**Kick-off: compact six-axis arm for hire**

A firm that rents out machine-tending cells needs a small six-axis articulated robot arm. Its customers load lathes and mills for a few weeks. The arms come back wet with coolant and knocked about, and go out again after a day in the workshop. We plan for 1,500 a year.

Performance
- 4 kg at the tool flange, and 515 mm reach from shoulder axis to wrist centre.
- Load moments of 6.66 N m about forearm twist and wrist pitch, and 3.9 N m about tool roll.
- Return to a taught point within 0.03 mm.
- Waist and shoulder at 400°/s, elbow at 270°/s, the other three at 480°/s.
- Waist ±210°, shoulder ±105°, elbow from straight to 145° folded.
- It must stay where it is when power fails, loaded and stretched out.

Fit
- At most 45 kg. The base, without plugs, stands within 320 x 270 mm of table.
- Four M8 screws on a 160 mm square; tool flange to ISO 9409-1-31.5-4-M5.
- Our present controller cabinet drives it: 200 to 230 V, single phase, 1 kVA.
- Two 6 mm air lines, a network line and a line for hand signals must reach the forearm. No cable or hose may show between base and forearm.

Use and service
- IP67, in coolant and chips, at up to 40 °C.
- Any motor can be changed with the base still bolted down.

Money and making
- Works cost without the controller: 8,500 euros.
- We are machine builders. Tooling must pay back within three years, and eight fitters have to build the year's number.

# The design

**What each joint has to hold**

I number the axes from the waist, J1, to the tool roll, J6. Shoulder to elbow is 235 mm and elbow to wrist 275, with the forearm's line 50 above the elbow axis. That gives 235 + √(275² + 50²) = 514.5 mm of reach. The offset makes room under the forearm's line for the J4 motor, which sits 58 below that line; without it the motor would hang out of the elbow's belly.

The elbow's static load is 4 x 9.81 x 0.275 = 10.8 N m for the payload, 6.66 for the allowed wrist moment and about 12.6 for its own links: 30.1 N m with the forearm level, and about 30.6 at the worst angle. I estimate 62 to 65 N m at the shoulder, 7.2 at J5 and 4.0 at J6.

Returning within 0.03 mm settles the gearing. A planetary gear with 3 arcminutes of play moves the flange, 595 mm out, by 0.5 mm. Strain-wave units have practically none, and their crossed-roller bearings carry the links. J1 and J2 take size 25 at 80:1, J3 size 20 at 100:1, J4 and J5 size 17 and J6 size 14, all three at 50:1. A second encoder at each output would help accuracy, but six more would add cost, so each axis has one absolute encoder, on its motor.

**A clear way through the middle**

Eighteen lines must pass the waist. Their squared diameters add up to 343 mm², which fills 36 % of a 31 mm bore. A motor on the waist axis would block that way, and the loom would have to coil round a 110 mm reducer and wind up by 420°. So the reducer is hollow and the motor stands beside it, 82.5 mm away, on a 1:1 belt. Behind the axis, ahead of the connectors, it would make the base 104 + 137 + 77 = 318 mm long, with 2 mm left of the 320. At the side it makes the base 241 wide, and it leaves through its own window.

The shoulder is a fork. Its motor lies on the axis inside the upper arm, straight on the reducer. Hung outside a cheek, the same motor would stand out by another 78.5 mm. The far side has a 6814 bearing that slides on a hollow trunnion, so only the reducer sets the arm's place along the axis, and the loom passes through. The elbow repeats this with a 6810.

J6's motor can't sit in the wrist. Behind its reducer it needs 21 mm to each side of the middle, and the J5 reducer begins at 14.5. It therefore lies in the forearm, beside J5's. J6 is driven by a belt, a shaft on the J5 axis and a mitre pair. The price is that J6's motor must turn along with J5, and that the gears have play, which the 50:1 unit behind them divides.

Travel shapes the castings. The shoulder's deck drops from about 78 to 140 mm below the axis toward the rear, where the upper arm's back corner comes down. The forearm is 111 mm wide, as wide as the gap in the upper arm's fork, so the fork's inner front edges are bevelled to let its root in when the elbow folds.

**The elbow motor**

A shut, uncooled motor gives about 16 kPa at its air gap for long, and torque is that x π/2 x D² x L. The small motor's rotor, 21 x 20 mm, gives 0.222 N m. At 270°/s and 6,700 rpm the ratio may reach 149, so at 0.73 efficiency the joint gets 24 N m: too little. I keep the diameter and lengthen the rotor to 30 mm. That gives 0.333 x 133.3 x 0.73 = 32.4 N m at the ratio I fit, 40:30 by belt and 100:1. Shield, bearings, brake, encoder and pulley stay common with the small motor. J1 and J2 share a large one. Three housings and two shields thus serve six motors, which saves dies.

The shoulder is tighter: 1.10 x 81 x 0.73 = 65 N m against my 62 to 65.

At its 175 N m peak, J2's eight M4 screws on a 75 mm circle carry 583 N each. At a friction of 0.15 that asks for 3.9 kN of preload, or 443 MPa. The parts list must still name their class and tightening torque.

**Castings that open**

The links are hollow, with undercuts. Milled from solid, they would turn most of the metal into chips; pressure dies can't take the sand cores and cost too much for 4,500 arms in three years. So the links are A356, cast in gravity dies, with draft, and milled only on their fitting faces. The shoulder covers have no undercuts and number 3,000 a year, so they are pressure die cast in A380. The connector cover is moulded PC-ABS; the sealed steel plate behind it has six screws of its own, so a cracked cover lets no water in.

Shafts are turned from C45 and ground, trunnions and bearing sleeves from stainless 303, pulleys from 6061. Flat plates are laser cut. Reducers, stators, rotors, brakes, encoders, belts, bearings and seals are bought.

Thirteen joints have sponge gaskets, 1.5 mm thick and squeezed to 1. Where the rim is wide, the gasket lies in a step and the plate on metal. Narrow rims have a 1 mm land round each screw instead. The shoulder covers are drawn on by cone-point screws.

**Building and mending it**

Motors, wrist, forearm and connector plate are built aside, so that eight fitters can work at once. The shoulder goes on the base, then the J1 motor through its window. The upper arm is lowered into the shoulder, and its drive and trunnion come in from the two sides. The elbow follows with the forearm already on it. The loom is threaded next and plugged in through the openings for the covers and two hatches, which close last. It has a service loop in the base, and saddles and a bush clamp it along the way.

**Check against the memo**

- Payload and moments: met at every joint for the length of a move: J2 to J6 peak at 175, 80, 42, 23 and 12 N m, against static loads of up to 65, 30.6, 7.2, 7.2 and 4.0. Long holds at full stretch are to be tested, since J2 may have nothing in hand, and J3, at its bought motor's rated 0.32 N m, has under 2 %; a motor that overheats there needs a longer stack. At J6's 12 N m peak, the tool flange's four M3 screws on a 13 mm circle need 3.1 kN each, or 612 MPa. Class 8.8 yields at 640, which is too near for the twist of tightening, so they are class 10.9.
- Reach: met as a rounded figure, 514.5 mm.
- Return within 0.03 mm: to be tested.
- Speeds: the ratios allow 450, 450, 300, 540, 623 and 720°/s with every motor under 6,700 rpm. At 450°/s the size 25 reducers would pass the usual 5,600 rpm for grease, so the controller holds waist and shoulder to the memo's 400. Whether the motors keep enough torque there with a full load is to be tested.
- Travel: the angles are met, with ±240°, ±120° and 161°; a hard stop at J1 is missed. J2's full travel is free only with the other joints turned clear, which the controller watches. At J1 or J4 a control fault could overtwist the loom, which could tear earth leads and bare live cores in a wet arm. J4 therefore turns ±165°, less than once round, so that a plain 5 mm pin in the elbow can stop it at about 169°, in a groove of the forearm's root. At J4's 42 N m peak the pin bears 0.92 kN, which bends it with 210 MPa; a run into it at full speed is to be tested. J1 has to turn 420°, so its stop must trail along. The model doesn't have it: its room, its shape and the blow that it must take are still to be worked out, and no arm is released without it. J5 and J6 have no hard stops, but no loom passes them.
- Power failure: met. The brakes hold 1.9 x 81 = 154 N m at J2 and 0.48 x 133.3 = 64 at J3; the wrist joints have more in hand. The brakes of J3 to J6 act through belts, though, so a torn belt would let its joint sink. No arm is released until these belts have passed a life test at peak load, which sets when the workshop changes them, and the manual has the arm propped before anyone works under it.
- Mass: met, 39 kg. Base: met, 287 x 241 mm.
- Table and tool fittings: met, with four 9 mm holes on a 160 mm square, and a 40 mm spigot with four M5 on a 31.5 mm circle.
- IP67: to be tested, at thirteen gaskets and every shaft seal.
- 40 °C: to be tested. I expect about 75 °C in the J4 motor, which sheds heat through a ledge of the elbow.
- Hidden lines and forearm services: met, as all four lines run inside to a bracket under the forearm's lid. The sealed outlet plate that a tool needs in the lid's place isn't in the model yet and must be drawn. The loom's life in twist is to be tested.
- 1 kVA: to be tested. The motors' ratings add up to 1,150 W, so they can't all run at rated power together. The controller must cap their total, losses included, at a figure still to be worked out. Whether the present cabinet's servo stages, brake supply and encoder link suit these motors isn't shown; its data must be compared with theirs.
- Motor changes: met, with the base bolted down. For J2 the arm must be slung, and for J3 to J6 what lies beyond must be propped, since the brake leaves with the motor. The J1 and J4 belts run round the loom, which has to be drawn back to change them. Whether such a job fits into the workshop's one day is to be timed.
- Cost and tooling payback: not costed. Parts, work and dies must be priced before any die is ordered. Shared motor parts, gravity dies and single encoders serve both aims.
- Eight fitters: to be tested on the first batch. Each has 1,500 / 8 = 188 arms a year to build, so the hours for one must be added up beforehand.

design.py (build123d, millimetres) builds the pieces and their assembly, and ends with product, the parts list, where each made piece names the folder of its shop programs. Its other words: bodies: what moves as one, the first standing still; joins: how the copies of a body hold; joints: a tree, each at 0 in the pose drawn; couples: gears, screws, belts and cables; cables: drawn only; order: each copy with the way it comes from, and how far; show: about six seconds of the product at work; stands: false if it is held, hung or bolted down; mounted: what a wall, door or bench holds; yearly: how many are made in a year; spec: the ratings, loads, sizes and flows of such a product; drives: what moves each axis; tools: tool points with their payload. Part 1 of 5:

FILE: design.py
"""Compact six-axis arm, 4 kg, reach 515 mm: belt and strain-wave drives inside sealed aluminium castings."""

import math
from collections import defaultdict
from functools import cache
from typing import NamedTuple

from build123d import *


def polar(r, angle, about=(0, 0)):
    return about[0] + r * math.cos(math.radians(angle)), about[1] + r * math.sin(math.radians(angle))


def circle_of(count, d, start=0):
    return [polar(d / 2, start + 360 * k / count) for k in range(count)]


def swung(spot, angle):
    """A spot turned about the origin."""
    return polar(math.hypot(*spot), math.degrees(math.atan2(spot[1], spot[0])) + angle)


def mirrored(spots):
    """The spots as they lie in a plane that faces the other way."""
    return [(-u, v) for u, v in spots]


def both(*spots):
    """The spots and their mirror images across the second axis."""
    return [(way * u, v) for u, v in spots for way in ((-1, 1) if u else (1,))]


# ================================================================ Sizes

# ---- Axes. The arm points to -x, and its near side is -y.
SHOULDER_HEIGHT, UPPER_ARM, ELBOW_OFFSET, FOREARM, WRIST = 350, 235, 50, 275, 85
BASE_TURN, LEAN, WRIST_DROP = 24, 15, 37
ELBOW_X, ELBOW_Z = polar(UPPER_ARM, 90 - LEAN)
J2_RANGE = 120
NEAR, FAR = -1, 1

# ---- Shop sizes
DRAFT, STOCK, FIT, PRESS, LEAD, SEAM, BLEND = 1.5, 1.5, 0.04, 0.02, 0.5, 0.6, 3
SLIP = 0.02  # a ring that slides or is bonded, and a gear's or motor's pilot
GASKET, GASKET_GAP, GASKET_BAND = 1.5, 1, 4  # the sponge sheet, what it is squeezed to, and its width where it lies in a step between metal faces
LAND = 7  # round each screw of a cover whose rim is too narrow for a step: it reaches through the gasket and lies on the casting
CORD, CORD_GROOVE, THIN_CORD, THIN_GROOVE = 1.5, (2.1, 1.2), 1, (1.4, 0.8)  # O-rings; a groove's width and depth
PITCH = {2.5: 0.45, 3: 0.5, 4: 0.7, 5: 0.8, 6: 1, 8: 1.25}
CLEAR = {2.5: 2.9, 3: 3.4, 4: 4.5, 5: 5.5, 8: 9}
HEAD = {2.5: 4.5, 3: 5.5, 4: 7, 5: 8.5, 8: 13}
KEY_FLATS = {2.5: 2, 3: 2.5, 4: 3, 5: 4, 6: 5, 8: 6}
LOCK_WASHER, LOCK_WASHER_T = {4: 7.2, 5: 9}, 0.6  # captive under the heads of screws that clamp less than their diameter
DOWEL, BOSS, HEAD_ROOM = 3, 12, 8  # a diamond pin's shank; boss and counterbore of an M4 cover screw
DIAMOND_PIN, DIAMOND_HOLE = (4.5, 4), (4, 4.3)  # the lengths of its shank and its head; the blind H7 hole that shuts the head in
DIAMOND_LAND, DIAMOND_PLAY = 1, 0.05  # the width of the head's two lands, and their play in that hole
ORIGIN_D, ORIGIN_DEPTH = 5, 7  # the pin that sets each axis's zero, and its blind holes
GREASE_PLUG, GREASE_WAY, EYE = 4, 2.5, 8  # the thread that takes a grease nipple, the way behind it, and a lifting eye's thread


class Bearing(NamedTuple):
    name: str
    bore: float
    d: float
    width: float


B6800, B6902, B6803 = Bearing("6800", 10, 19, 5), Bearing("6902", 15, 28, 7), Bearing("6803", 17, 26, 5)
B6805, B6810, B6814 = Bearing("6805", 25, 37, 7), Bearing("6810", 50, 65, 7), Bearing("6814", 70, 90, 10)
SUPPORT_SEAL = 5  # width of the lip seal in front of each fork's support bearing


class Reducer(NamedTuple):
    """A strain-wave unit. Its ring's face is z = 0; the case lies from -step to -length."""

    ring: float
    ring_circle: float
    case: float
    case_circle: float
    step: float
    length: float
    screw: float
    case_screw: float
    count: int
    seal: float
    shaft: float
    bore: float
    start: float = 0

    @property
    def ring_holes(self):
        return circle_of(self.count, self.ring_circle, self.start)

    @property
    def case_holes(self):
        return circle_of(self.count, self.case_circle, self.start)

    @property
    def dowel(self):
        return [polar((self.ring_circle + self.screw - DIAMOND_HOLE[0]) / 2, self.start + 180 / self.count)]  # as far from the O-ring as the threads

    @property
    def grease(self):
        return [polar(self.ring_circle / 2, self.start + 180 / self.count + 180)]


# ---- Drives, all
SIZE_25 = Reducer(85, 75, 110, 102, step=14, length=38, screw=4, case_screw=4, count=8, seal=6, shaft=44, bore=34, start=30)
SIZE_20 = Reducer(70, 61, 90, 82, step=10, length=24, screw=3, case_screw=3, count=8, seal=5, shaft=22, bore=0)
SIZE_17 = Reducer(60, 51, 80, 72, step=14, length=32, screw=3, case_screw=4, count=6, seal=5, shaft=33, bore=26, start=270)
FLAT_17 = SIZE_17._replace(step=9.5, length=18.5, case_screw=3, shaft=22, bore=0, start=30)
CUP_D, CUP_LENGTH, CUP_CIRCLE, CUP_PILOT, CUP_OUTPUT = 56, 25, 50, 30, 42  # the J6 unit, a flat cup type
CUP_HOLES = both(polar(CUP_CIRCLE / 2, 60), polar(CUP_CIRCLE / 2, -60))
RATIO = {"J1": 80, "J2": 80, "J3": 100, "J4": 50, "J5": 50, "J6": 50}


class Motor(NamedTuple):
    """A servo motor. Its mounting face is z = 0, its shaft points to +z and its sockets to +y."""

    name: str
    square: float
    corner: float
    circle: float
    screw: float
    count: int
    pilot: float
    bearing: Bearing
    stator: float
    stack: float
    gap: float
    core: float
    shaft: float
    key: float
    tail: float
    brake: float
    brake_length: float
    plate: float
    nose: float

    @property
    def length(self):
        return self.bearing.width + self.stack + 5

    @property
    def shield_end(self):
        return self.length + self.bearing.width + 1.5

    @property
    def brake_pilot(self):
        return self.bearing.d - 3

    @property
    def brake_end(self):
        return self.shield_end + self.brake_length

    @property
    def front_holes(self):
        return circle_of(4, self.circle, 45)

    @property
    def rear_holes(self):
        return circle_of(self.count, self.circle, 45)


LARGE = Motor("Large", 74, 10, 82, 4, 4, 40, B6902, stator=69, stack=30, gap=42, core=20, shaft=12, key=4, tail=10, brake=60, brake_length=18, plate=4, nose=3.5)
SMALL = Motor("Small", 42, 4, 47, 3, 2, 24, B6800, stator=38, stack=24, gap=22, core=12.5, shaft=8, key=2, tail=7, brake=38, brake_length=15, plate=3, nose=2)
LONG = SMALL._replace(name="Long", stack=34)  # J3's, which holds forearm and payload far out without cooling
SHARED = {LARGE: LARGE, SMALL: SMALL, LONG: SMALL}  # whose shield, wave washer, brake, pulley and cable a motor takes
SHORT_STACK, SPIGOT, SOCKET_W, NOTCH, BRAKE_FLANGE, WAVE_ROOM = 16, 2, 10, 10, 3, 0.7
BRAKE_SPIGOT, HUB_GAP, NOSE_SEAL = 2.5, 0.5, 3  # the brake's spigot in the shield, the room round the hubs of brake and encoder, the width of J2's shaft seal
KEYWAY = {2: (1.2, 1, 6), 3: (1.8, 1.4, 10), 4: (2.5, 1.8, 10)}  # DIN 6885: depth in the shaft and in the hub, length
KEYS = {2: "Small key", 3: "J1 key", 4: "Large key"}
ENCODER_D, ENCODER_H, ENCODER_PILOT, ENCODER_HOLES = 32, 10, 20, circle_of(2, 25)
ENCODER_SHAFT, ENCODER_STUB, ENCODER_HUB = 5, 5, 7  # the shaft's end, and the length of the code disc's hub on it


class Belting(NamedTuple):
    """An HTD tooth form, and the pulley sizes that go with it."""

    pitch: float
    sunk: float  # the outside diameter lies this far under the pitch line
    tooth: float  # the belt's
    groove: float  # a pulley's groove: the diameter of its bottom, its depth, the flare of its flanks and the radius of its tips
    depth: float
    flare: float
    tip: float
    width: float
    back: float
    flange: float
    face: float

    def outside(self, teeth):
        return teeth * self.pitch / math.pi - 2 * self.sunk

    def centres(self, length, teeth, other):
        free = length - self.pitch * (teeth + other) / 2
        return (free + math.sqrt(free**2 - 2 * (self.pitch * (teeth - other) / math.pi) ** 2)) / 4


HTD3 = Belting(3, 0.38, tooth=1.8, groove=1.9, depth=1.3, flare=8, tip=0.3, width=6, back=1.2, flange=1, face=6.5)
HTD5 = Belting(5, 0.57, tooth=3.05, groove=3.2, depth=2.2, flare=6, tip=0.5, width=9, back=1.7, flange=1.5, face=10)
BELTING = {SMALL: HTD3, LONG: HTD3, LARGE: HTD5}
MOTOR_TEETH = {SMALL: 30, LARGE: 32}
J1_TEETH, J3_TEETH, J4_TEETH, CHEEK_TEETH = 32, 40, 40, 36
BELTS = {"J1": (LARGE, 325, J1_TEETH), "J3": (SMALL, 342, J3_TEETH), "J4": (SMALL, 222, J4_TEETH), "J5": (SMALL, 285, CHEEK_TEETH), "J6": (SMALL, 369, MOTOR_TEETH[SMALL])}
CENTRES = {axis: BELTING[m].centres(length, teeth, MOTOR_TEETH[m]) for axis, (m, length, teeth) in BELTS.items()}
HUB_STEP, CHEEK_HUB_HOLES, CHEEK_SPIGOT = 0.5, circle_of(3, 10, 90), 2
INPUT_D, INPUT_FLANGE, INPUT_LIP, INPUT_HOLES = 30, (45, 3), 1, circle_of(3, 37)  # the sleeve that centres a J3 or J5 reducer and carries its pulley
INPUT_LENGTH = INPUT_LIP + 2 * B6803.width
EAR, SLOT_TRAVEL, WINDOW = 28.5, 4, (45, 49)  # small motor plates: screws from the shaft, sliding room, the hole that the motor passes
J1_EARS, J1_LEDGE = both((35, 37)), (29.5, 52, 29)  # the plate passes the side window; its ledges: inner and outer edge, and start
MITRE_MODULE, MITRE_TEETH, MITRE_FACE, MITRE_BACK, MITRE_PIN, MITRE_DOWEL = 1.25, 16, 4, 19, 15.5, 2.5
SLEEVE_END, SLEEVE_FLANGE, SLEEVE_HOLES = 41, (44, 3), circle_of(3, 35.5)
J6_FLANGE_W, J6_SLEEVE_HOLES = 26, circle_of(2, 35.5, 90)  # in the wrist the flange is oval, to pass the J5 reducer
SERVICE, SERVICE_T, SERVICE_HOLE, SERVICE_SCREWS = (92, 68), 3, (68, 54), both((41.5, 24), (41.5, -24))  # the flush hatches over the motors' sockets

# ---- Base, about the J1 axis on the floor
FOOT, FOOT_H, FOOT_R, FOOT_PAD, FOOT_RELIEF = 202, 12, 21, 40, 3
FOOT_EDGE, FOOT_EDGE_W = 104, 100  # the locating edges at the front and the near side
FOOT_HOLES, FOOT_PIN = both((80, 80), (80, -80)), (58, -92)  # four M8 on a 160 square
DRUM_R, BASE_H, COLLAR_R, COLLAR_H = 95, 192, 99.5, 32
BLOCK_X, BLOCK_W, BLOCK_H, BLOCK_SCREWS = 106, 140, 184, [(91, -58), (91, 58)]
SIDE_Y, SIDE_W, SIDE_Z, SIDE_EDGE, SIDE_CROWN, SIDE_LUG = 81, 112, (16, 183), 115, 137, 7
SIDE_SCREWS = both((50, 168), (50, 86), (0, 22))
PLATE_T, PLATE_Z, PLATE_SCREWS = 5, (5, 183), both((63, 177.5))
PLATE_SUNK = both((63, 104), (63, 32))  # under the cover's rim
HOOD_END, HOOD_W, HOOD_Z, HOOD_WALL, HOOD_LUG = 183, 136, (6, 173), 2.5, 3.5
HOOD_SCREWS, HOOD_SLEEVE = both((62, 86), (62, 18)), 6  # the screws bear on metal sleeves in the lugs
HOOD_X = BLOCK_X + PLATE_T
# Inside the base
BASE_WALL, WELL_R, J1_FACE, J1_WALL, J1_PILOT = 12, 63, 160, 10, 2.5
DRAIN_D, DRAIN_ANGLE, J1_ORIGIN = 5, 145, (89, 0)  # the well's drain; the origin pin goes in at J1 = 0
SIDE_WINDOW, REAR_WINDOW = (88, 32, 150), (108, 26, 166)  # width, bottom, top
BOTTOM_D, BOTTOM_SEAT, BOTTOM_HOLE, BOTTOM_SCREWS = 182, 9, 156, circle_of(6, 172)
J1_MOTOR_Z, J1_STUB, J1_HOLE = 126.5, 28, 60
MAIN_SOCKETS, SOCKET_BODY, SOCKET_SCREWS = both((17, 56)), (22, 38), both((11, 24), (11, -24))
BASE_PORTS, RELIEF_VALVE = {"air 1": (-44, 55), "air 2": (-44, 74), "network": (44, 74)}, (44, 55)
SHELF_X, SHELF_Z, SHELF_T, SHELF_CLIP = (22, HOOD_X - PLATE_T), (29, 46), 3, 28  # the shelf that clamps the loom to the connector plate
SHELF_W, SHELF_EAR, SHELF_SCREWS = (50, 100), 12, both((44, 40))
PANEL_EARTH, BASE_EARTH, TERMINAL = (0, 65), (50, -28), (1, 8, 9)  # earth screws; a terminal's thickness, and its barrel's offset and height
EARTH_THREAD, EARTH_PAD = 6.2, 3
BOARD, BOARD_T, BOARD_Z, BOARD_POST, BOARD_HOLES = (96, 32), 1.6, 97, 12, both((44, 12), (44, -12))
STANDOFF_D, STANDOFF_THREAD = 4.2, 6.5
BOARD_PLUGS = {f"J{k + 1}": (18 * (k % 3) - 6, 10 * (k // 3) - 10) for k in range(6)} | {"signal": (-24, -5), "battery": (30, 10)}
HOLDER, HOLDER_Z, HOLDER_SCREWS = (58, 50, 13), 140, both((34, 0))
CELL_D, CELL_LENGTH, CELL_Z, CELLS = 14.3, 50.3, 9, both((0, 0), (15.5, 0))  # IEC size AA

# ---- Shoulder, about the J2 axis
CHEEK_R, CHEEK_TIP_R, CHEEK_DROP, CHEEK_Y = 81.5, 56, 87, (63, 94)
DECK = [(-100, -99), (-66, -85), (-38, -76), (100, -144)]  # front, waist, crest, rear
CAP_H, CAP_PADS, CAP_PAD = 8, (63, -75), (45, 12)  # the cover is parted from its cheek where the round edge begins
STOP_AT, STOP, STOP_FOOT, STOP_SEAT = (-68, 53), (18, 16, 8.5), 3.5, -77
ORIGIN_PIN, J2_ORIGIN = (-72, -51), 115  # the pin goes in at this angle of J2
LUG_X, LUG_Z, LUG_EYE = -68, (-98, -58), (71, -76)  # the two front seats; their threads for lifting eyes lie under painted plugs
# Inside the shoulder
CHEEK_WALL, CHEEK_FLOOR, DECK_WALL, SKIRT_R, SKIRT_GAP, J1_FLOOR = 6, 75, 8, 61, 1, 12
RELIEF_Y, CAP_LIP, CAP_TAB, CAP_SCREW_Y, CAP_SCREW_SUNK, CHEEK_EARTH = 88.5, 2.5, 11, 88.5, 0.7, (32, -58)
J2_FACE, J2_SEAL, J2_HUB, J2_HUB_T, J2_HUB_HOLES = 86, (125, 7), 147, 6, circle_of(10, 137)
J2_TRUNNION, J2_TRUNNION_HOLES, TRUNNION_T = (63, 92), circle_of(6, 84), 4.5  # bore and flange
J1_SLEEVE, J4_SLEEVE = (31, 33, 48, 73), (23, 25, 37, 59)  # bore, outside, flange, length
SLEEVE_RIM, RIM_PRESS, SADDLE_PAD, BUSH = 3, 0.05, 2, (16, 8)  # the bush in the J4 sleeve: its bore, which squeezes the forearm's nine lines, and its length
CHEEK_CLIP, FORK_CLIP, CLIP, BASE_CLIP = (0, -62), (0, -62), (31, 20, 20), (26, 30, 20)  # loom saddles: where, inside width and height, screws from the middle

# ---- Upper arm, about the J2 axis
HUB_R, HUB_Y, DISH_R, DISH_Y, ARM_HALF = 81, (54, 62), 48, 42, 60
FORK_R, FORK_TIP_R, FORK_DROP, FORK_Y, BARREL_R = 57.5, 41.5, 118, (55.5, 77), 37
ARM_FRONT, STOP_LUG = [(-43, 32), (34, 144)], 17  # the front face; the thickness of the J3 stop lugs
PILLOW_H, PILLOW_SEAT, PILLOW_SCREWS = 12, 4.5, both((0, 49.5), (49.5, 0), (40.5, -68), (0, -152))
FORK_BEVEL, FORK_BEVEL_Z = (11, 8), (-8, -80)  # on the inner front edges, where the forearm's root turns when J3 is folded: along the cheek and across it
# Inside the upper arm, its back and its far side
ARM_WALL, FORK_WALL, FORK_FLOOR, J3_FACE, J2_BOSS_Y, J2_MOTOR_BORE, J2_CLOCK, J2_CORD = 7, 5, 61, 55, 30, 94, 16, -32
J2_PILOT, J2_TIES = (48, 2.5), circle_of(2, 92, J2_CLOCK + 90)  # the motor flange's spigot in the reducer, and the screws that keep the two together
J3_TRUNNION, J3_TRUNNION_HOLES = (44, 72), circle_of(6, 64)
BACK_TILT, BACK_SEAT, BACK_HATCH, FORK_EARTH = 10.5, 78, 38, (31, -42)  # the back's lean; the hatch's seat, out from J2 and up the back
J3_ORIGIN = (61, -35)  # in the far stop lug; the pin goes in at J3 = 0
DOG_R, DOG_ANGLE, DOG_SEAT, DOG, DOG_TRAVEL = 44.5, 45, 62, (6, 5.5), (-4, 162.5)  # the screw that stops J3 at its folded end; the ends of its groove, as angles of J3

# ---- Elbow, about the J3 axis
J4_X, ELBOW_HALF, ELBOW_R = -57, 54, 59
ELBOW_BACK = [(-20, 91, 10.5), (15, 88, 10), (43, 78, 9), (64, 60, 6), (74.5, 36, 3), (76.5, 10, 2), (68, -28, 2)]  # x, z, crown
RIDGE_R, RIDGE_Y, RIDGE_ARC = (60.5, 67.5), 62, (89, 145)
# The elbow's rear cover and its inside
ELBOW_WALL, J4_FACE, J4_WALL, J4_MOTOR_X, J4_STUB, J4_HOLE = 5, -53, 8, -28, 21, 43.5
J4_EARS, J4_PAD, CHUCK_WAY, DOG_FLOOR = both((26, 54)), 9, 16, 49.5
J4_LUG, J4_LEDGE = (25.5, 8), (26, 10)  # the motor plate's third screw, and the ledge under it, which steadies the motor and takes its heat
J4_PLATE_SCREWS = [*J4_EARS, J4_LUG]
ELBOW_EARTH = polar(SIZE_17.ring_circle / 2, 60)  # from the J4 line, between two of the reducer's screws
HATCH_TILT, HATCH_R, HATCH_W, HATCH_U, HATCH_HOLE, HATCH_SEAT = 25, 54, 88, (-41, 76), (64, -39, 70), 6
HATCH_SCREWS = both((37.5, -29), (37.5, 54))

# ---- Forearm, about the J4 line above J3. A section is its half height at four places: the top, the cheek's inner face, the cover's seam and the crease
ARM_Y, ARM_CREASE, ARM_SIDE, COVER_X = (33.5, 42), 49.5, 55.5, -85.5
ROOT_SECTION, MID_SECTION, NOSE_SECTION, MID_X = (51.5, 49.3, 47, 42.5), (50, 48.3, 46, 42), (49, 47.3, 43.5, 38.5), -190
GAP = [(-205, 56), (-210.5, 26)]  # the fork's back wall, mirrored below
COVER_SCREWS, COVER_SEAT = [(-305, 0), (-210, 35), (-210, -35), (-92, 34), (-92, -34)], 47
COVER_BOSSES, COVER_BOSS_Y, COVER_THREAD = [(-172, 31), (-172, -31)], 55, 8
LID_X, LID_W, LID_SEAT, LID_TOP, LID_ROUND, LID_SCREW_Z = (-206, -77), 68, 46, 53, 125, 49
LID_SCREWS = [(x, y) for x in (-200, -84) for y in (-28, 28)]
MARK_X, MARK_Y, MARK_Z = (-70, -59), (-11, 1), -66  # lug for the J4 origin pin
J4_ORIGIN = (sum(MARK_Y) / 2, MARK_Z + 6)  # the pin goes in at J4 = 0
J4_STOP, J4_STOP_HOLD, J4_STOP_R = (5, 12), 7, 45.7  # the pin in the elbow that stops J4: diameter and length, how deep it sits, and how far from the J4 line
J4_GROOVE, J4_TRAVEL = (6, 5.5), 168  # its groove in the forearm's root: width and depth, and the angle of J4 at either end
# Inside the forearm
ARM_ROOM, ARM_FLOOR, RECESS_R, RECESS_END, J5_FACE = (-206, -93, 38), 38, 38, -99, 33
LID_HOLE, BRACKET_Z, BRACKET_T, BRACKET_X, BRACKET_W, BRACKET_TOP = (-193, -100, 54), 27, 2, (-192, -144), 53, 46
BRACKET_SCREWS, PORT_Z, BELLY_HATCH, ARM_EARTH = [(-187, -12), (-187, 12)], 37.5, (-154, -44.5), (-112.5, 12)
ARM_PORTS = {"network": -21, "air 1": -8, "air 2": 8, "hand": 21}
PORT_D, UNION_D, PORT_PITCH, PORT_NECK = 8, 11, 0.75, 5  # M8 panel sockets, and bulkhead unions for 6 mm hose
J3_WALL, J5_WALL = FORK_FLOOR - J3_FACE, ARM_FLOOR - J5_FACE

# ---- Wrist, about the J5 axis; the tool is at -x
WRIST_R, WRIST_HALF, WRIST_X, WRIST_Z = 49, 32, -46, (-42, 35)
NOSE_D, NOSE_FLATS, NOSE_X, NOSE_FLANGE_X, PLATE_X = 67, 61, -73, -53, -79
NOSE_SCREWS = both((26.5, 28), (26.5, -28))
RIM_CIRCLE, RIM_ANGLES, RIM_SEAT = 62, [way * 90 + a for way in (1, -1) for a in (-54, -40, 0, 40, 54)], -76.5
RIM_SCREWS = [polar(RIM_CIRCLE / 2, a) for a in RIM_ANGLES]
TOP_PAD, TOP_PLUG, TOP_MARKS = (32, 1), (-40.5, -8), [(-42.5, -21), (-42.5, 21)]  # the pad's width and height, J6's grease plug, two witness marks
J5_ORIGIN = (-35, -35)  # the pin goes in at J5 = 90, with the near cover off
CUP_X, J6_SEAL, PLATE_SPIGOT, MITRE_PLUG = -43, (52, 5), 2.5, (-10, 10)
# Tool flange to ISO 9409-1-31.5-4-M5; its 40 mm spigot stands 6 clear of the seal plate
TOOL_D, TOOL_CIRCLE, TOOL_RECESS, TOOL_DEPTH, TOOL_PIN = 40, 31.5, (20, 6), 8, 5
TOOL_SCREWS, TOOL_DOWEL = circle_of(4, 13), [(11.5, 0)]  # they hold it to the reducer


# ================================================================ Planes, outlines and machined features


def flank(hand, y, x=0, z=0):
    """The plane y out on the NEAR or FAR side, facing outward, with z up in it."""
    return Plane((x, hand * y, z), x_dir=(-hand, 0, 0), z_dir=(0, hand, 0))


def seen_from(hand, spots):
    """(x, z) spots as they lie in that side's plane."""
    return [(-hand * x, z) for x, z in spots]


def end(way, x, y=0, z=0):
    """The plane at x that faces the rear (1) or the front (-1), with z up in it."""
    return Plane((x, y, z), x_dir=(0, way, 0), z_dir=(way, 0, 0))


def level(z, way=1):
    """The plane at z that faces up or down."""
    return Plane((0, 0, z), x_dir=(way, 0, 0), z_dir=(0, 0, way))


def spun(plane, angle):
    return Plane(plane.location * Rot(0, 0, angle))


MIDDLE = flank(NEAR, 0)


def discs(plane, d, at=((0, 0),)):
    with BuildSketch(plane) as sketch:
        with Locations(*at):
            Circle(d / 2)
    return sketch.sketch


def rounded(corners):
    """A polygon through (x, y) or (x, y, radius) corners."""
    with BuildSketch() as outline:
        Polygon(*[c[:2] for c in corners], align=None)
        for corner in corners:
            if len(corner) == 3 and corner[2]:
                fillet(outline.vertices().sort_by_distance((*corner[:2], 0))[0], corner[2])
    face = outline.sketch.face()
    return Sketch([face if face.normal_at().Z > 0 else -face])


def frame(u0, u1, v0, v1, r=0):
    return rounded([(u0, v0, r), (u1, v0, r), (u1, v1, r), (u0, v1, r)])


def octagon(square, corner):
    half, flat = square / 2, square / 2 - corner
    return [(half, -flat), (half, flat), (flat, half), (-flat, half), (-half, flat), (-half, -flat), (-flat, -half), (flat, -half)]


def teardrop(r, tip_r, drop):
    """Two circles, the smaller one below, and their tangents."""
    slant, tip = math.degrees(math.asin((r - tip_r) / drop)), (0, -drop)
    with BuildSketch() as outline:
        with BuildLine():
            top = ThreePointArc(polar(r, -slant), polar(r, 90), polar(r, 180 + slant))
            low = ThreePointArc(polar(tip_r, 180 + slant, tip), polar(tip_r, 270, tip), polar(tip_r, -slant, tip))
            Line(top @ 1, low @ 0)
            Line(low @ 1, top @ 0)
        make_face()
    return outline.sketch


def turned(profile, plane=Plane.XY):
    """The solid of a (radius, height) profile about the plane's normal."""
    with BuildPart() as body:
        revolve(plane.location * Plane.XZ.location * rounded(profile), Axis(plane.origin, plane.z_dir))
    return body.part


def stepped(outside, inside=None, edge=0.3):
    """A lathe profile from (diameter, from z, to z) steps, listed upward, with every outer corner chamfered."""
    inside = inside or [(0, outside[0][1], outside[-1][2])]
    corners = [(d / 2, z) for d, *ends in outside for z in ends] + [(d / 2, z) for d, *ends in inside for z in ends][::-1]
    profile = []
    for before, here, after in zip(corners[-1:] + corners, corners, corners[1:] + corners[:1]):
        into, away = Vector(here) - Vector(before), Vector(after) - Vector(here)
        if here[0] and into.cross(away).Z > 0:
            cut = min(edge, 0.4 * into.length, 0.4 * away.length)
            profile += [tuple(Vector(here) - into.normalized() * cut)[:2], tuple(Vector(here) + away.normalized() * cut)[:2]]
        else:
            profile.append(here)
    return profile


def pillow(outline, height, crown, drop, edge):
    """A low dome on an outline: a drafted wall, a round edge, and a crown that falls by drop over its width."""
    with BuildPart() as body:
        extrude(outline, height, taper=2 * DRAFT)
        top = body.faces().sort_by(Axis.Z)[-1]
        chamfer(top.edges(), crown, drop, reference=top)
        fillet(body.faces().sort_by(Axis.Z)[-1].edges(), 100)
        fillet([e for e in body.edges() if e.bounding_box().size.Z < 1e-3 and abs(e.center().Z - height + drop) < 0.2], edge)
    return body.part


class Cut(NamedTuple):
    """A machined feature, repeated at spots of a plane that faces the tool.

    The plane is the mouth of a hole (bore, drill, tap, ream, sink), and the floor of what is milled (face, pocket, rim, groove, lands)."""

    kind: str
    plane: Plane
    at: tuple
    d: float
    depth: float
    through: bool = False
    size: tuple = None
    outline: Sketch = None
    pitch: float = None
    turns: tuple = (0,)


CENTRE = ((0, 0),)


def faced(plane, u0, u1, v0, v1, height=STOCK + 1):
    return Cut("face", plane, (((u0 + u1) / 2, (v0 + v1) / 2),), 0, height, size=(u1 - u0, v1 - v0))


def pocketed(plane, u0, u1, v0, v1, r, height, turns=(0,)):
    """turns: the angles about the plane's origin at which it is repeated."""
    return Cut("pocket", plane, (((u0 + u1) / 2, (v0 + v1) / 2),), 2 * r, height, size=(u1 - u0, v1 - v0), turns=turns)


def recessed(plane, d, height, at=CENTRE):
    return Cut("pocket", plane, at, d, height, size=(d, d))


def rimmed(plane, outline, reach, height):
    """Mills away what lies within reach outside the outline."""
    return Cut("rim", plane, CENTRE, reach, height, outline=outline)


def landed(joint, outline, at):
    """Faces a cover, then mills its joint face down within the outline, so that a land as high as the squeezed gasket is left at each spot."""
    box = outline.bounding_box()
    return [faced(joint.offset(GASKET_GAP), box.min.X, box.max.X, box.min.Y, box.max.Y), Cut("lands", joint, CENTRE, LAND, GASKET_GAP, outline=pierced(outline, (LAND, at)))]


def bored(plane, d, depth, through=False, lead=LEAD):
    return Cut("bore", plane, CENTRE, d, depth, through, size=(lead,))


def drilled(plane, at, d, depth):
    return Cut("drill", plane, at, d, depth, True)


def tapped(plane, at, d, depth, through=False, pitch=None, chip_room=2.5):
    """chip_room: the pitches by which the drill goes deeper."""
    return Cut("tap", plane, at, d, depth, through, size=(chip_room,), pitch=pitch or PITCH[d])


def reamed(plane, at, d, depth, through=False):
    return Cut("ream", plane, at, d, depth, through)


def countersunk(plane, at, screw, depth):
    """For ISO 10642 heads."""
    return Cut("sink", plane, at, CLEAR[screw], depth, True, size=(2.24 * screw,))


def pilot_hole(cut):
    """Diameter and full depth of the drill that goes before a tap or reamer."""
    return (round(cut.d - cut.pitch, 2), cut.depth + cut.size[0] * cut.pitch) if cut.kind == "tap" else (round(cut.d - 0.2, 1), cut.depth + 1)


def cutter(cut):
    """What the feature takes away, about the origin."""
    r, deep = cut.d / 2, cut.depth
    if cut.kind in ("face", "pocket", "rim", "groove", "lands"):
        with BuildPart() as room:
            with BuildSketch():
                if cut.kind in ("groove", "lands"):
                    add(cut.outline)
                elif cut.kind == "rim":
                    add(offset(cut.outline, cut.d, mode=Mode.PRIVATE))
                    add(cut.outline, mode=Mode.SUBTRACT)
                elif cut.size == (cut.d, cut.d):
                    Circle(r)
                else:
                    add(frame(-cut.size[0] / 2, cut.size[0] / 2, -cut.size[1] / 2, cut.size[1] / 2, r))
            extrude(amount=deep)
        return room.part
    mouth = cut.size[0] if cut.kind == "bore" else cut.size[0] / 2 - r if cut.kind == "sink" else 0
    wall = [(0, 0.5), (r + mouth, 0.5), (r + mouth, 0), (r, -mouth)] if mouth else [(0, 0.5), (r, 0.5)]
    if cut.through or cut.kind == "bore":
        return turned(wall + [(r, -deep - 0.5 * cut.through), (0, -deep - 0.5 * cut.through)])
    core, bottom = pilot_hole(cut)
    return turned(wall + [(r, -deep), (core / 2, -deep), (core / 2, -bottom), (0, -bottom - core / 2 * math.tan(math.radians(20)))])


def spots(plane, at=CENTRE):
    return [plane.location * Pos(*spot) for spot in at]


def machine(cuts):
    """Takes the features out of the part that is being built."""
    for cut in cuts:
        tool = cutter(cut).solid()
        add([place * tool for angle in cut.turns for place in spots(spun(cut.plane, angle), cut.at)], mode=Mode.SUBTRACT, clean=False)


def ring_seat(plane, unit, wall):
    """The holes for screws and grease through the wall that a reducer's ring is bolted to; plane is the side that is drilled from."""
    return [drilled(plane, unit.ring_holes, CLEAR[unit.screw], wall), tapped(plane, unit.grease, GREASE_PLUG, wall, True)]


def pilot_seat(seat, unit, wall):
    """The same from the ring's own side, with the hole for its dowel."""
    return [*[cut._replace(at=mirrored(cut.at)) for cut in ring_seat(seat, unit, wall)], reamed(seat, mirrored(unit.dowel), DOWEL - PRESS, wall, True)]


def input_seat(floor, wall):
    """The bore and threads for an input sleeve."""
    return [bored(floor, INPUT_D, wall, True), tapped(floor, INPUT_HOLES, 3, wall, True)]


def gasket_step(seat, u0, u1, v0, v1, r):
    """The step round an opening in which a gasket is squeezed while its plate lies on metal."""
    return pocketed(seat.offset(-GASKET_GAP), u0 - GASKET_BAND, u1 + GASKET_BAND, v0 - GASKET_BAND, v1 + GASKET_BAND, r + GASKET_BAND, GASKET_GAP + 0.5)


def centred(size, r, grown=0):
    """The edges and the corner radius of a rectangle about the origin."""
    return -size[0] / 2 - grown, size[0] / 2 + grown, -size[1] / 2 - grown, size[1] / 2 + grown, r + grown


def service_seat(seat, depth, wall):
    """The pocket, gasket step and threads for a service hatch."""
    return [pocketed(seat, *centred(SERVICE, 6, 0.3), depth), gasket_step(seat, *centred(SERVICE_HOLE, 6)), tapped(seat, SERVICE_SCREWS, 3, wall, True)]


def case_seat(mouth, unit, depth, thread):
    """The pocket that takes a reducer's case and its lip seal."""
    return [bored(mouth, unit.case, depth), tapped(mouth.offset(-depth), unit.case_holes, unit.case_screw, thread)]


def cord_seat(plane, d, groove=CORD_GROOVE):
    """The step at a bore's mouth in which an O-ring is squeezed."""
    return recessed(plane.offset(-groove[1]), d + 2 * groove[0], groove[1] + 0.5)


def support_seat(mouth, bearing):
    return bored(mouth, bearing.d - PRESS, SUPPORT_SEAL + bearing.width)


def small_motor_seat(plane, height):
    """The pad and threads for a small motor's plate."""
    return [pocketed(plane, -EAR - 7.5, EAR + 7.5, -WINDOW[1] / 2 - 1, WINDOW[1] / 2 + 1, 23, height), tapped(plane, both((EAR, 0)), 4, 10, True)]


# ================================================================ Base

DRAIN = Plane(Rot(0, 0, DRAIN_ANGLE) * end(1, DRUM_R, 0, J1_FACE + J1_PILOT + DRAIN_D / 2 + 0.1).location)


@cache
def base_outside():
    half, edge, wide = FOOT / 2, FOOT_EDGE + STOCK, FOOT_EDGE_W / 2
    front = [(-half - 0.6, wide + 4, 3), (-edge, wide, 3), (-edge - 1, 0, 100), (-edge, -wide, 3), (-half - 0.6, -wide - 4, 3)]
    near = [(-wide - 4, -half, 3), (-wide, -edge, 3), (wide, -edge, 3), (wide + 4, -half, 3)]
    with BuildPart() as base:
        extrude(level(-STOCK) * rounded([*front, (-half, -half, FOOT_R), *near, (half, -half, FOOT_R), (half + 1.8, 0, 100), (half, half, FOOT_R), (-half, half, FOOT_R)]), 2 * FOOT_H)
        roof = [(-FOOT, -FOOT_H), (FOOT, -FOOT_H), (FOOT, FOOT_H - 1.3), (0, FOOT_H + 1.5, 50), (-FOOT, FOOT_H - 1.3)]  # drafted from the parting
        extrude(end(1, -FOOT) * rounded(roof), 2 * FOOT, mode=Mode.INTERSECT)
        fillet([e for e in base.edges() if e.bounding_box().min.Z > FOOT_H - 1 and e.bounding_box().size.X < FOOT], 1.2)
        with BuildSketch(level(FOOT_RELIEF)):  # the foot stands on its corners
            Rectangle(2 * FOOT, FOOT - 2 * FOOT_PAD)
            Rectangle(FOOT - 2 * FOOT_PAD, 2 * FOOT)
        extrude(amount=-FOOT_H, mode=Mode.SUBTRACT)
        add(turned([(0, FOOT_RELIEF + 1), (COLLAR_R, FOOT_RELIEF + 1), (COLLAR_R, COLLAR_H, 2.5), (DRUM_R + 0.6, COLLAR_H + 1.5, 2), (DRUM_R, BASE_H + STOCK), (0, BASE_H + STOCK)]))
        block = extrude(MIDDLE * frame(40, BLOCK_X + STOCK + 1.5, FOOT_RELIEF + 0.8, BLOCK_H + 1.5, 1.5), BLOCK_W / 2, both=True, taper=1)
        extrude(MIDDLE * rounded([(50, 6), (98, 6), (98, 88, 4), (50, 60)]), BLOCK_W / 2 + 2, both=True, taper=1)  # buttress at the block's foot
        extrude(flank(FAR, 60) * frame(-SIDE_W / 2 - 1, SIDE_W / 2 + 1, FOOT_H - 2, SIDE_Z[1] + 1, 3), SIDE_Y + STOCK - 60, taper=DRAFT)
        with BuildPart() as gussets:  # beside the motor cover
            for hand in (-1, 1):
                extrude(flank(FAR, 60, hand * (SIDE_W / 2 + 2)) * frame(-4, 4, FOOT_H - 4, 75), half - 61, taper=1)
            extrude(end(1, 0) * rounded([(50, 0), (half, 0), (half, 29), (50, 90)]), FOOT, both=True, mode=Mode.INTERSECT)
    return base.part


@cache
def base_room():
    r, under = DRUM_R - BASE_WALL, J1_FACE - J1_WALL
    ledge = J1_MOTOR_Z + LARGE.plate - STOCK
    with BuildPart() as room:
        add(turned([(0, BOTTOM_SEAT), (BOTTOM_HOLE / 2, BOTTOM_SEAT), (BOTTOM_HOLE / 2, 22), (r, 28, 5), (r, BASE_H - 8, 5), (WELL_R + 8, BASE_H - 8, 5), (WELL_R + 8, under, 9), (0, under)]))
        extrude(flank(FAR, SIDE_Y - 15) * frame(-r, r, 15, BASE_H), 30, mode=Mode.SUBTRACT)
        extrude(flank(FAR, 40) * frame(-SIDE_WINDOW[0] / 2, SIDE_WINDOW[0] / 2, *SIDE_WINDOW[1:], 8), COLLAR_R - 38)
        extrude(end(1, WELL_R + 8) * frame(-REAR_WINDOW[0] / 2, REAR_WINDOW[0] / 2, *REAR_WINDOW[1:], 8), BLOCK_X - WELL_R - 2)
        extrude(end(1, 30) * frame(-REAR_WINDOW[0] / 2, REAR_WINDOW[0] / 2, REAR_WINDOW[1], under, 8), 50)
        for hand in (-1, 1):  # ledges for the motor's plate
            extrude(level(ledge) * frame(*sorted(hand * x for x in J1_LEDGE[:2]), J1_LEDGE[2], SIDE_Y - 14, 4), under - ledge + 2, mode=Mode.SUBTRACT)
        extrude(discs(DRAIN, DRAIN_D + 10), WELL_R - DRUM_R, mode=Mode.SUBTRACT)
        add(turned([(0, under - 1), (J1_HOLE / 2, under - 1), (J1_HOLE / 2, J1_FACE + J1_PILOT + STOCK), (WELL_R, J1_FACE + J1_PILOT + STOCK, 3), (WELL_R, BASE_H + 4), (0, BASE_H + 4)]))
        add(turned([(0, -4), (BOTTOM_D / 2 - 0.7, -4), (BOTTOM_D / 2 - 1.3, BOTTOM_SEAT - STOCK), (BOTTOM_HOLE / 2, BOTTOM_SEAT - STOCK), (BOTTOM_HOLE / 2, BOTTOM_SEAT + 1), (0, BOTTOM_SEAT + 1)]))
    return room.part


def base_cuts():
    half, seat, rear = FOOT / 2, flank(FAR, SIDE_Y), end(1, BLOCK_X)
    wide, ledge = FOOT_EDGE_W / 2 + 10, J1_MOTOR_Z + LARGE.plate
    return [
        faced(level(0, -1), -half - 5, half + 5, -half - 5, half + 5),
        recessed(level(BOTTOM_SEAT, -1), BOTTOM_D + 1, BOTTOM_SEAT + 1),
        recessed(level(BOTTOM_SEAT + GASKET_GAP, -1), BOTTOM_HOLE + 2 * GASKET_BAND, GASKET_GAP + 0.5),  # the gasket's step
        pocketed(level(FOOT_H + 2, -1), FOOT_EDGE, FOOT_EDGE + 18, -wide, wide, 8, FOOT_H + 3),
        pocketed(level(FOOT_H + 2, -1), -wide, wide, -FOOT_EDGE - 18, -FOOT_EDGE, 8, FOOT_H + 3),
        tapped(level(BOTTOM_SEAT, -1), BOTTOM_SCREWS, 4, 9),
        drilled(level(0, -1), FOOT_HOLES, CLEAR[8], FOOT_H + 1),
        reamed(level(FOOT_RELIEF, -1), [(-FOOT_PIN[0], FOOT_PIN[1])], 4, FOOT_H - 2, True),
        faced(level(BASE_H), -DRUM_R - 2, DRUM_R + 2, -DRUM_R - 2, DRUM_R + 2),
        recessed(level(J1_FACE + J1_PILOT), 2 * WELL_R - 1, 6),
        bored(level(J1_FACE + J1_PILOT), SIZE_25.ring, J1_PILOT),
        *pilot_seat(level(J1_FACE), SIZE_25, J1_WALL),
        reamed(level(BASE_H), [J1_ORIGIN], ORIGIN_D, ORIGIN_DEPTH),
        drilled(DRAIN, CENTRE, DRAIN_D, DRUM_R - WELL_R + 1),
        recessed(level(BLOCK_H), 16, 3, BLOCK_SCREWS),
        tapped(level(BLOCK_H), BLOCK_SCREWS, EYE, 14),
        faced(rear, -BLOCK_W / 2 - 5, BLOCK_W / 2 + 5, 0, BLOCK_H + 4, 4),
        gasket_step(rear, -REAR_WINDOW[0] / 2, REAR_WINDOW[0] / 2, *REAR_WINDOW[1:], 8),
        tapped(rear, PLATE_SCREWS + PLATE_SUNK, 4, 8.5),
        pocketed(seat, -SIDE_W / 2 - 0.5, SIDE_W / 2 + 0.5, SIDE_Z[0] - 1, SIDE_Z[1] + 1, 8, half - SIDE_Y + 1),
        tapped(seat, SIDE_SCREWS, 4, 9.5),
        pocketed(flank(FAR, J1_LEDGE[2] - 1), 3 - J1_LEDGE[1], J1_LEDGE[1] - 3, ledge - 13, ledge, 6.5, SIDE_Y - J1_LEDGE[2] + 2),  # levels both ledges
        tapped(level(ledge, -1), J1_EARS, 5, 10),
        tapped(level(J1_FACE - J1_WALL, -1), [BASE_EARTH], 4, EARTH_THREAD),
    ]


def make_base():
    with BuildPart() as base:
        add(base_outside())
        add(base_room(), mode=Mode.SUBTRACT)
        machine(base_cuts())
    return base.part


def screw_groove(plane, spot, centre, width, length):
    """A channel that runs along the plane's normal from a screw's seat, open toward the nearer edge of its cover."""
    angle = (0 if spot[0] > 0 else 180) if spot[0] else (90 if spot[1] > centre else 270)
    with BuildPart() as groove:
        with BuildSketch(plane):
            with Locations(polar(10, angle, spot)):
                SlotCenterToCenter(20, width, rotation=angle)
        extrude(amount=length, taper=-1)
    return groove.part


def motor_cover_form(wall):
    """The J1 motor cover's outside, or with a wall its inside."""
    start, half = SIDE_Y + GASKET_GAP - STOCK - bool(wall), SIDE_W / 2 - wall
    with BuildPart() as form:
        extrude(flank(FAR, start) * frame(-half, half, SIDE_Z[0] + wall, SIDE_Z[1] - wall, 9 - wall), 70, taper=DRAFT)
        with BuildSketch():
            with BuildLine():
                bow = ThreePointArc((-SIDE_W / 2 - 1, SIDE_EDGE - 1.4 * wall), (0, SIDE_CROWN - wall), (SIDE_W / 2 + 1, SIDE_EDGE - 1.4 * wall))
                Polyline(bow @ 1, (SIDE_W / 2 + 1, 0), (-SIDE_W / 2 - 1, 0), bow @ 0)
            make_face()
        extrude(amount=BASE_H, mode=Mode.INTERSECT)
        fillet(form.faces().sort_by(Axis.Y)[-1].edges(), 5.5 - wall)
        seat = flank(FAR, start - 1 if wall else SIDE_Y + GASKET_GAP + SIDE_LUG + 1)
        add([screw_groove(seat, spot, BASE_H / 2, HEAD_ROOM + 2 * wall, 70) for spot in SIDE_SCREWS], mode=Mode.SUBTRACT)
    return form.part


def motor_cover_cuts():
    joint = flank(NEAR, -SIDE_Y - GASKET_GAP)
    return [
        *landed(joint, frame(-SIDE_W / 2 - 2, SIDE_W / 2 + 2, SIDE_Z[0] - 2, SIDE_Z[1] + 2), SIDE_SCREWS),
        drilled(joint.offset(GASKET_GAP), SIDE_SCREWS, CLEAR[4], GASKET_GAP + SIDE_LUG + 1),
    ]


def make_motor_cover():
    with BuildPart() as cover:
        add(motor_cover_form(0))
        add(motor_cover_form(3.5), mode=Mode.SUBTRACT)
        machine(motor_cover_cuts())
    return cover.part


def hood_form(wall):
    """The connector cover's outside, or with a wall its inside."""
    (z0, z1), half, start = HOOD_Z, HOOD_W / 2 - wall, HOOD_X - bool(wall)
    with BuildPart() as form:
        extrude(end(1, start) * frame(-half, half, z0 + wall, z1 - wall, 6 - wall), HOOD_END - wall - start, taper=DRAFT)
        chamfers = [(start - 5, z0 - 30), (HOOD_END - 45, z0 - 30 + 1.4 * wall), (HOOD_END + 10, z0 + 25 + 1.4 * wall), (HOOD_END + 10, 116 - 1.4 * wall), (HOOD_END - 66, z1 + 19 - 1.4 * wall), (start - 5, z1 + 19)]
        extrude(MIDDLE * rounded(chamfers), HOOD_W, both=True, mode=Mode.INTERSECT)
        fillet([e for face in form.faces() if face.normal_at().X > 0.5 for e in face.edges()], 4 - wall)
        seat = end(1, start - 1 if wall else HOOD_X + HOOD_LUG)
        add([screw_groove(seat, spot, 0, HEAD_ROOM + 2 * wall, 80) for spot in HOOD_SCREWS], mode=Mode.SUBTRACT)
    return form.part


def hood_openings():
    with BuildPart() as holes:
        extrude(end(1, HOOD_END - HOOD_WALL - 0.5) * frame(-51, 51, 28, 86, 8), 4, taper=-3)  # for the machine cables and hoses
        extrude(discs(end(1, HOOD_X - 0.5), HOOD_SLEEVE, HOOD_SCREWS), HOOD_LUG + 1)
    return holes.part


def make_hood():
    with BuildPart() as hood:
        add(hood_form(0))
        add(hood_form(HOOD_WALL), mode=Mode.SUBTRACT)
        add(hood_openings(), mode=Mode.SUBTRACT)
    return hood.part


# ================================================================ Shoulder

DRUM_FOOT = BASE_H + SEAM - SHOULDER_HEIGHT
SKIRT_END = J1_FACE + J1_PILOT + SKIRT_GAP - SHOULDER_HEIGHT
J1_SEAT = J1_FACE + SIZE_25.length - SHOULDER_HEIGHT
CHEEK_SADDLE = flank(FAR, CHEEK_FLOOR + STOCK + SADDLE_PAD, *CHEEK_CLIP)
CAP_SHRINK = (CHEEK_Y[1] - CHEEK_Y[0]) * math.tan(math.radians(DRAFT))
CAP_TABS = [(90, CHEEK_R, (0, 0)), (215, CHEEK_TIP_R, (0, -CHEEK_DROP)), (325, CHEEK_TIP_R, (0, -CHEEK_DROP))]  # angle, radius and centre of each rim screw


def cheek_outline(inset):
    return teardrop(CHEEK_R - inset, CHEEK_TIP_R - inset, CHEEK_DROP)


def under_deck(lower, floor):
    front, waist, crest, rear = [(x, z - lower) for x, z in DECK]
    return rounded([(front[0], floor - 20), (rear[0], floor - 20), rear, (*crest, 20), (*waist, 150), front])


def fork_relief(grown):
    """The room that the upper arm's cheeks sweep at the rear end of J2's travel."""
    tip = Vector(ELBOW_X, ELBOW_Z - FORK_DROP)
    last = math.degrees(math.atan2(tip.Y, tip.X)) - (J2_RANGE - LEAN)
    with BuildSketch() as swept:
        SlotArc(Edge.make_circle(tip.length, start_angle=last - 1, end_angle=last + 35), 2 * (FORK_TIP_R + 0.8 + grown))
    return swept.sketch

@cache
def shoulder_outside():
    with BuildPart() as shoulder:
        extrude(discs(level(DRUM_FOOT - STOCK), 2 * DRUM_R), 100)
        extrude(MIDDLE * under_deck(0, DRUM_FOOT), DRUM_R + 1, both=True, mode=Mode.INTERSECT)
        fillet([e for e in shoulder.edges() if e.bounding_box().min.Z > DRUM_FOOT + 1 and abs(math.hypot((e @ 0.5).X, (e @ 0.5).Y) - DRUM_R) < 0.1], 5)
        with BuildPart(mode=Mode.PRIVATE) as cheek:
            inner = flank(NEAR, CHEEK_Y[0])
            extrude(inner * cheek_outline(0), CHEEK_Y[1] + STOCK - CHEEK_Y[0], taper=DRAFT)
            extrude(inner * rounded([(LUG_X, LUG_Z[0], 2), (-45, LUG_Z[0]), (-45, LUG_Z[1]), (LUG_X, LUG_Z[1])]), 27, taper=DRAFT)  # seat for a lifting eye or the shipping bracket
            extrude(inner * fork_relief(0), RELIEF_Y - CHEEK_Y[0], mode=Mode.SUBTRACT)
        add(cheek.part)
        mirror(cheek.part, Plane.XZ)
        extrude(inner * frame(-12, 12, 70, CHEEK_R + 0.3, 2), 26, taper=DRAFT)  # seat for a level
        extrude(inner * rounded([(-68, -33), (-81, -53, 5), (-62, -64), (-55, -50)]), 8, taper=DRAFT)  # lug for the origin pin
        extrude(level(STOP_SEAT) * Pos(*STOP_AT) * frame(-11, 13, -11, 12, 5), -22, taper=-5)
        extrude(discs(level(DRUM_FOOT), 2 * SKIRT_R), SKIRT_END - STOCK - DRUM_FOOT)
    return shoulder.part


@cache
def shoulder_room():
    floor = J1_SEAT + J1_FLOOR
    with BuildPart() as room:
        with BuildSketch(level(floor)):
            Circle(DRUM_R - BASE_WALL)
            Rectangle(2 * DRUM_R, 2 * (CHEEK_FLOOR - 5), mode=Mode.INTERSECT)
        extrude(amount=100)
        extrude(MIDDLE * Pos(0, -CHEEK_DROP) * frame(-24, 24, CHEEK_WALL + 4 - CHEEK_TIP_R, 0, 10), CHEEK_Y[1] - 6, both=True)
        extrude(MIDDLE * under_deck(DECK_WALL, floor), DRUM_R, both=True, mode=Mode.INTERSECT)
        extrude(end(1, 62) * frame(-DRUM_R, DRUM_R, floor - 1, 0), 40, mode=Mode.SUBTRACT)
        with BuildPart(mode=Mode.PRIVATE) as cheek:
            extrude(flank(NEAR, CHEEK_FLOOR + STOCK) * cheek_outline(CHEEK_WALL), CHEEK_Y[1] - CHEEK_FLOOR + 2)
        add(cheek.part)
        mirror(cheek.part, Plane.XZ)
        for hand in (NEAR, FAR):
            extrude(flank(NEAR, -hand * (CHEEK_Y[0] - 5)) * fork_relief(5), -hand * (RELIEF_Y + 3.5 - CHEEK_Y[0] + 5), mode=Mode.SUBTRACT)
        extrude(end(1, 0) * rounded([(CHEEK_Y[0] - 4, -116), (CHEEK_FLOOR + 3, -116), (CHEEK_FLOOR + 3, -86)]), 18, both=True)  # eases the loom's way up
        extrude(discs(CHEEK_SADDLE, 9, both((CLIP[2], 0))), -SADDLE_PAD - 1, mode=Mode.SUBTRACT)
        extrude(discs(flank(NEAR, CHEEK_Y[0] - 1), J2_SEAL[0] - 2 * STOCK), 20)
        extrude(discs(flank(FAR, CHEEK_Y[0] - 1), B6814.bore - 2 * STOCK), 20)
        r = SIZE_25.case / 2 - STOCK
        add(turned([(0, SKIRT_END - 4), (r, SKIRT_END - 4), (r, J1_SEAT - STOCK), (J1_SLEEVE[0] / 2 + 3, J1_SEAT - STOCK), (J1_SLEEVE[0] / 2 + 3, floor - 7), (J1_SLEEVE[0] / 2 + 11, floor + 1), (0, floor + 1)]))
    return room.part


def rim_screw_planes(hand):
    """The tops of a shoulder cover's rim screws, flush with the cheek. Their cone points draw the cover on by its tabs."""
    mouths = [(polar(r - CAP_SCREW_SUNK, angle, centre), polar(1, angle)) for angle, r, centre in CAP_TABS]
    return [Plane((x, hand * CAP_SCREW_Y, z), x_dir=(0, 1, 0), z_dir=(u, 0, v)) for (x, z), (u, v) in mouths]


def shoulder_cuts():
    near, far, skirt = flank(NEAR, CHEEK_FLOOR), flank(FAR, CHEEK_FLOOR), level(SKIRT_END, -1)
    wall = CHEEK_FLOOR - CHEEK_Y[0]
    return [
        faced(skirt, -SKIRT_R - 5, SKIRT_R + 5, -SKIRT_R - 5, SKIRT_R + 5),
        rimmed(level(DRUM_FOOT, -1), discs(Plane.XY, 2 * SKIRT_R + 0.6), DRUM_R - SKIRT_R + 2, STOCK + 1),
        *case_seat(skirt, SIZE_25, J1_SEAT - SKIRT_END, 7.5),
        bored(level(J1_SEAT, -1), J1_SLEEVE[2], SLEEVE_RIM),
        reamed(level(DRUM_FOOT, -1), mirrored([J1_ORIGIN]), ORIGIN_D, 21, True),
        tapped(end(-1, LUG_X), both(LUG_EYE), EYE, 12),
        *[faced(flank(hand, CHEEK_Y[1]), -CHEEK_R - 2, CHEEK_R + 2, DRUM_FOOT - 2, CHEEK_R + 2) for hand in (NEAR, FAR)],
        recessed(near, J2_HUB + 2, STOCK + 1),
        bored(near, J2_SEAL[0], wall - 1),
        recessed(near.offset(-wall - 0.5), J2_SEAL[0] - 2, 3),
        tapped(near, J2_HUB_HOLES, 4, 7.5),
        recessed(far, J2_TRUNNION[1] + 2, STOCK + 1),
        cord_seat(far, B6814.bore),
        bored(far.offset(-CORD_GROOVE[1]), B6814.bore, wall - CORD_GROOVE[1], True),
        tapped(far, J2_TRUNNION_HOLES, 3, 7.5),
        tapped(CHEEK_SADDLE, both((CLIP[2], 0)), 3, 7.5),
        tapped(flank(FAR, CHEEK_FLOOR + STOCK, *CHEEK_EARTH), CENTRE, 4, EARTH_THREAD),
        reamed(flank(NEAR, CHEEK_Y[0] + 8), [ORIGIN_PIN], ORIGIN_D, 8, True),
        tapped(level(STOP_SEAT), [STOP_AT], 5, 10),
        *[tapped(plane.offset(0.4), CENTRE, 4, CHEEK_WALL, True) for hand in (NEAR, FAR) for plane in rim_screw_planes(hand)],
    ]


def make_shoulder():
    with BuildPart() as shoulder:
        add(shoulder_outside())
        add(shoulder_room(), mode=Mode.SUBTRACT)
        machine(shoulder_cuts())
    return shoulder.part


@cache
def cap_outside():
    """A shoulder cover, with its joint face on z = 0."""
    with BuildPart() as cap:
        add(pillow(cheek_outline(CAP_SHRINK), CAP_H, 24, 2.5, 4))
        with BuildSketch(level(CAP_H - 4)):
            with Locations(*[(0, z) for z in CAP_PADS]):
                SlotOverall(*CAP_PAD)
        extrude(amount=4.6, taper=10)
    return cap.part


@cache
def cap_lip():
    """The spigot and the three tabs that reach into the cheek."""
    with BuildPart() as lip:
        extrude(level(0, -1) * cheek_outline(CHEEK_WALL + 0.3), CAP_LIP, taper=DRAFT)
        for angle, r, centre in CAP_TABS:
            extrude(level(0, -1) * Pos(*centre) * Rot(0, 0, angle) * frame(r - CHEEK_WALL - 7, r - CHEEK_WALL - 0.6, -6, 6, 2), CAP_TAB, taper=DRAFT)
    return lip.part


@cache
def cap_room():
    with BuildPart() as room:
        add(Pos(0, 0, -CAP_LIP - 1) * pillow(cheek_outline(CHEEK_WALL + 2), CAP_H + CAP_LIP - 2, 17, 2, 2))
        for angle, r, centre in CAP_TABS:
            extrude(level(-CAP_TAB) * Pos(*centre) * Rot(0, 0, angle) * frame(r - CHEEK_WALL - 6.7, r, -5.7, 5.7, 1.7), CAP_TAB + CAP_H, taper=-DRAFT, mode=Mode.SUBTRACT)
    return room.part


def cap_cuts():
    """The cone seats of the rim screws."""
    height = CAP_SCREW_Y - CHEEK_Y[1] - GASKET_GAP
    mouths = [Plane((*polar(r - CHEEK_WALL - CAP_SCREW_SUNK, angle, centre), height), x_dir=(0, 0, 1), z_dir=(*polar(1, angle), 0)) for angle, r, centre in CAP_TABS]
    return [Cut("sink", mouth, CENTRE, 2, 6.2, True, size=(5,)) for mouth in mouths]


def make_shoulder_cover():
    with BuildPart() as cap:
        add(cap_outside())
        add(cap_lip())
        add(cap_room(), mode=Mode.SUBTRACT)
        machine(cap_cuts())
    return cap.part


# ================================================================ Upper arm

J2_SEAT = J2_FACE - SIZE_25.length - LARGE.plate
J3_MOTOR = (ELBOW_X, ELBOW_Z - CENTRES["J3"])
FORK_SADDLE = flank(FAR, FORK_FLOOR + STOCK + SADDLE_PAD, ELBOW_X + FORK_CLIP[0], ELBOW_Z + FORK_CLIP[1])
FORK_STUD = flank(FAR, FORK_FLOOR + STOCK + EARTH_PAD, ELBOW_X + FORK_EARTH[0], ELBOW_Z + FORK_EARTH[1])
FORK_DOG = flank(FAR, DOG_SEAT, *polar(DOG_R, DOG_ANGLE, (ELBOW_X, ELBOW_Z)))
BACK = spun(Plane(Rot(0, BACK_TILT, 0) * end(1, BACK_SEAT, 0, BACK_HATCH).location), 90)
J2_ORIGIN_HOLE = flank(NEAR, ARM_HALF, *swung(ORIGIN_PIN, -J2_ORIGIN - LEAN))


def fork_outline(inset):
    return teardrop(FORK_R - inset, FORK_TIP_R - inset, FORK_DROP)


def fork_bevel(grown=0):
    """What the bevel takes off the near cheek's inner front edge; with grown, together with the wall behind it."""
    (along, across), (top, low) = FORK_BEVEL, FORK_BEVEL_Z
    slant = math.degrees(math.asin((FORK_R - FORK_TIP_R) / FORK_DROP))
    edge = Pos(ELBOW_X, -FORK_Y[0], ELBOW_Z) * Rot(0, -slant, 0) * Pos(-FORK_R, 0, 0)
    with BuildPart() as bevel:
        for z, inset in ((top + 20, -along), (top, 0), (low, 0), (low - 14, -along)):
            reach = along + inset + 1.7 * grown + 1
            with BuildSketch(Plane(edge * level(z).location)):
                Polygon((-3, 1), (reach + 0.4, 1), (-3, 1 - (reach + 3.4) * across / along), align=None)
        loft(ruled=True)
    return bevel.part


def arm_profile():
    """The upper arm between its cheeks, seen from the side."""
    back, top, r = ELBOW_X + FORK_TIP_R + 2, ELBOW_Z - FORK_DROP + BARREL_R - 5, HUB_R + 1.7
    with BuildSketch(MIDDLE) as profile:
        with BuildLine():
            heel = CenterArc((0, 0), r, 190, 159.5)
            Polyline(heel @ 1, (back, top - BARREL_R), (back, top), *ARM_FRONT[::-1], heel @ 0)
        make_face()
        for corner, radius in (((back, top), 34), (ARM_FRONT[1], 55), (ARM_FRONT[0], 150), (polar(r, 190), 22)):
            fillet(profile.vertices().sort_by_distance((*corner, 0))[0], radius)
    return profile.sketch


def barrel_blend():
    """The fillet in which the barrel meets the near cheek."""
    with BuildPart() as blend:
        extrude(arm_profile(), FORK_Y[0] + 1, taper=DRAFT)
        extrude(discs(flank(NEAR, FORK_Y[0]), 2 * UPPER_ARM), 2)
        fillet(blend.faces().filter_by(Axis.Y).sort_by(Axis.Y)[1].inner_wires()[0].edges(), BLEND)
        extrude(flank(NEAR, FORK_Y[0] - BLEND - 1, ELBOW_X, ELBOW_Z) * fork_outline(1), 2 * BLEND, taper=DRAFT, mode=Mode.INTERSECT)
    return blend.part


@cache
def upper_arm_outside():
    with BuildPart() as arm:
        extrude(arm_profile(), ARM_HALF, taper=DRAFT)
        fillet(arm.faces().sort_by(Axis.Y)[0].edges(), 5)
        add(turned([(0, DISH_Y), (DISH_R, DISH_Y), (HUB_R, HUB_Y[0], 2), (HUB_R - 0.2, HUB_Y[1]), (0, HUB_Y[1])], MIDDLE))
        inner = flank(NEAR, FORK_Y[0], ELBOW_X, ELBOW_Z)
        extrude(inner * fork_outline(0), FORK_Y[1] + STOCK - FORK_Y[0], taper=DRAFT)
        extrude(inner * rounded([(45, -14), (64, -20), (64, -26), (72, -29, 2), (47, -78), (40, -78)]), STOP_LUG, taper=DRAFT)  # J3 stop lug
        add(barrel_blend())
        add(fork_bevel(), mode=Mode.SUBTRACT)
        mirror(about=Plane.XZ)
        extrude(discs(inner, SIZE_20.ring + 2), -STOCK - 0.5)
        add(turned([(0, J2_BOSS_Y), (SIZE_25.case / 2 + 3, J2_BOSS_Y, 3), (SIZE_25.case / 2 + 7, HUB_Y[0] - 2), (0, HUB_Y[0] - 2)], MIDDLE))  # round the J2 reducer
    return arm.part
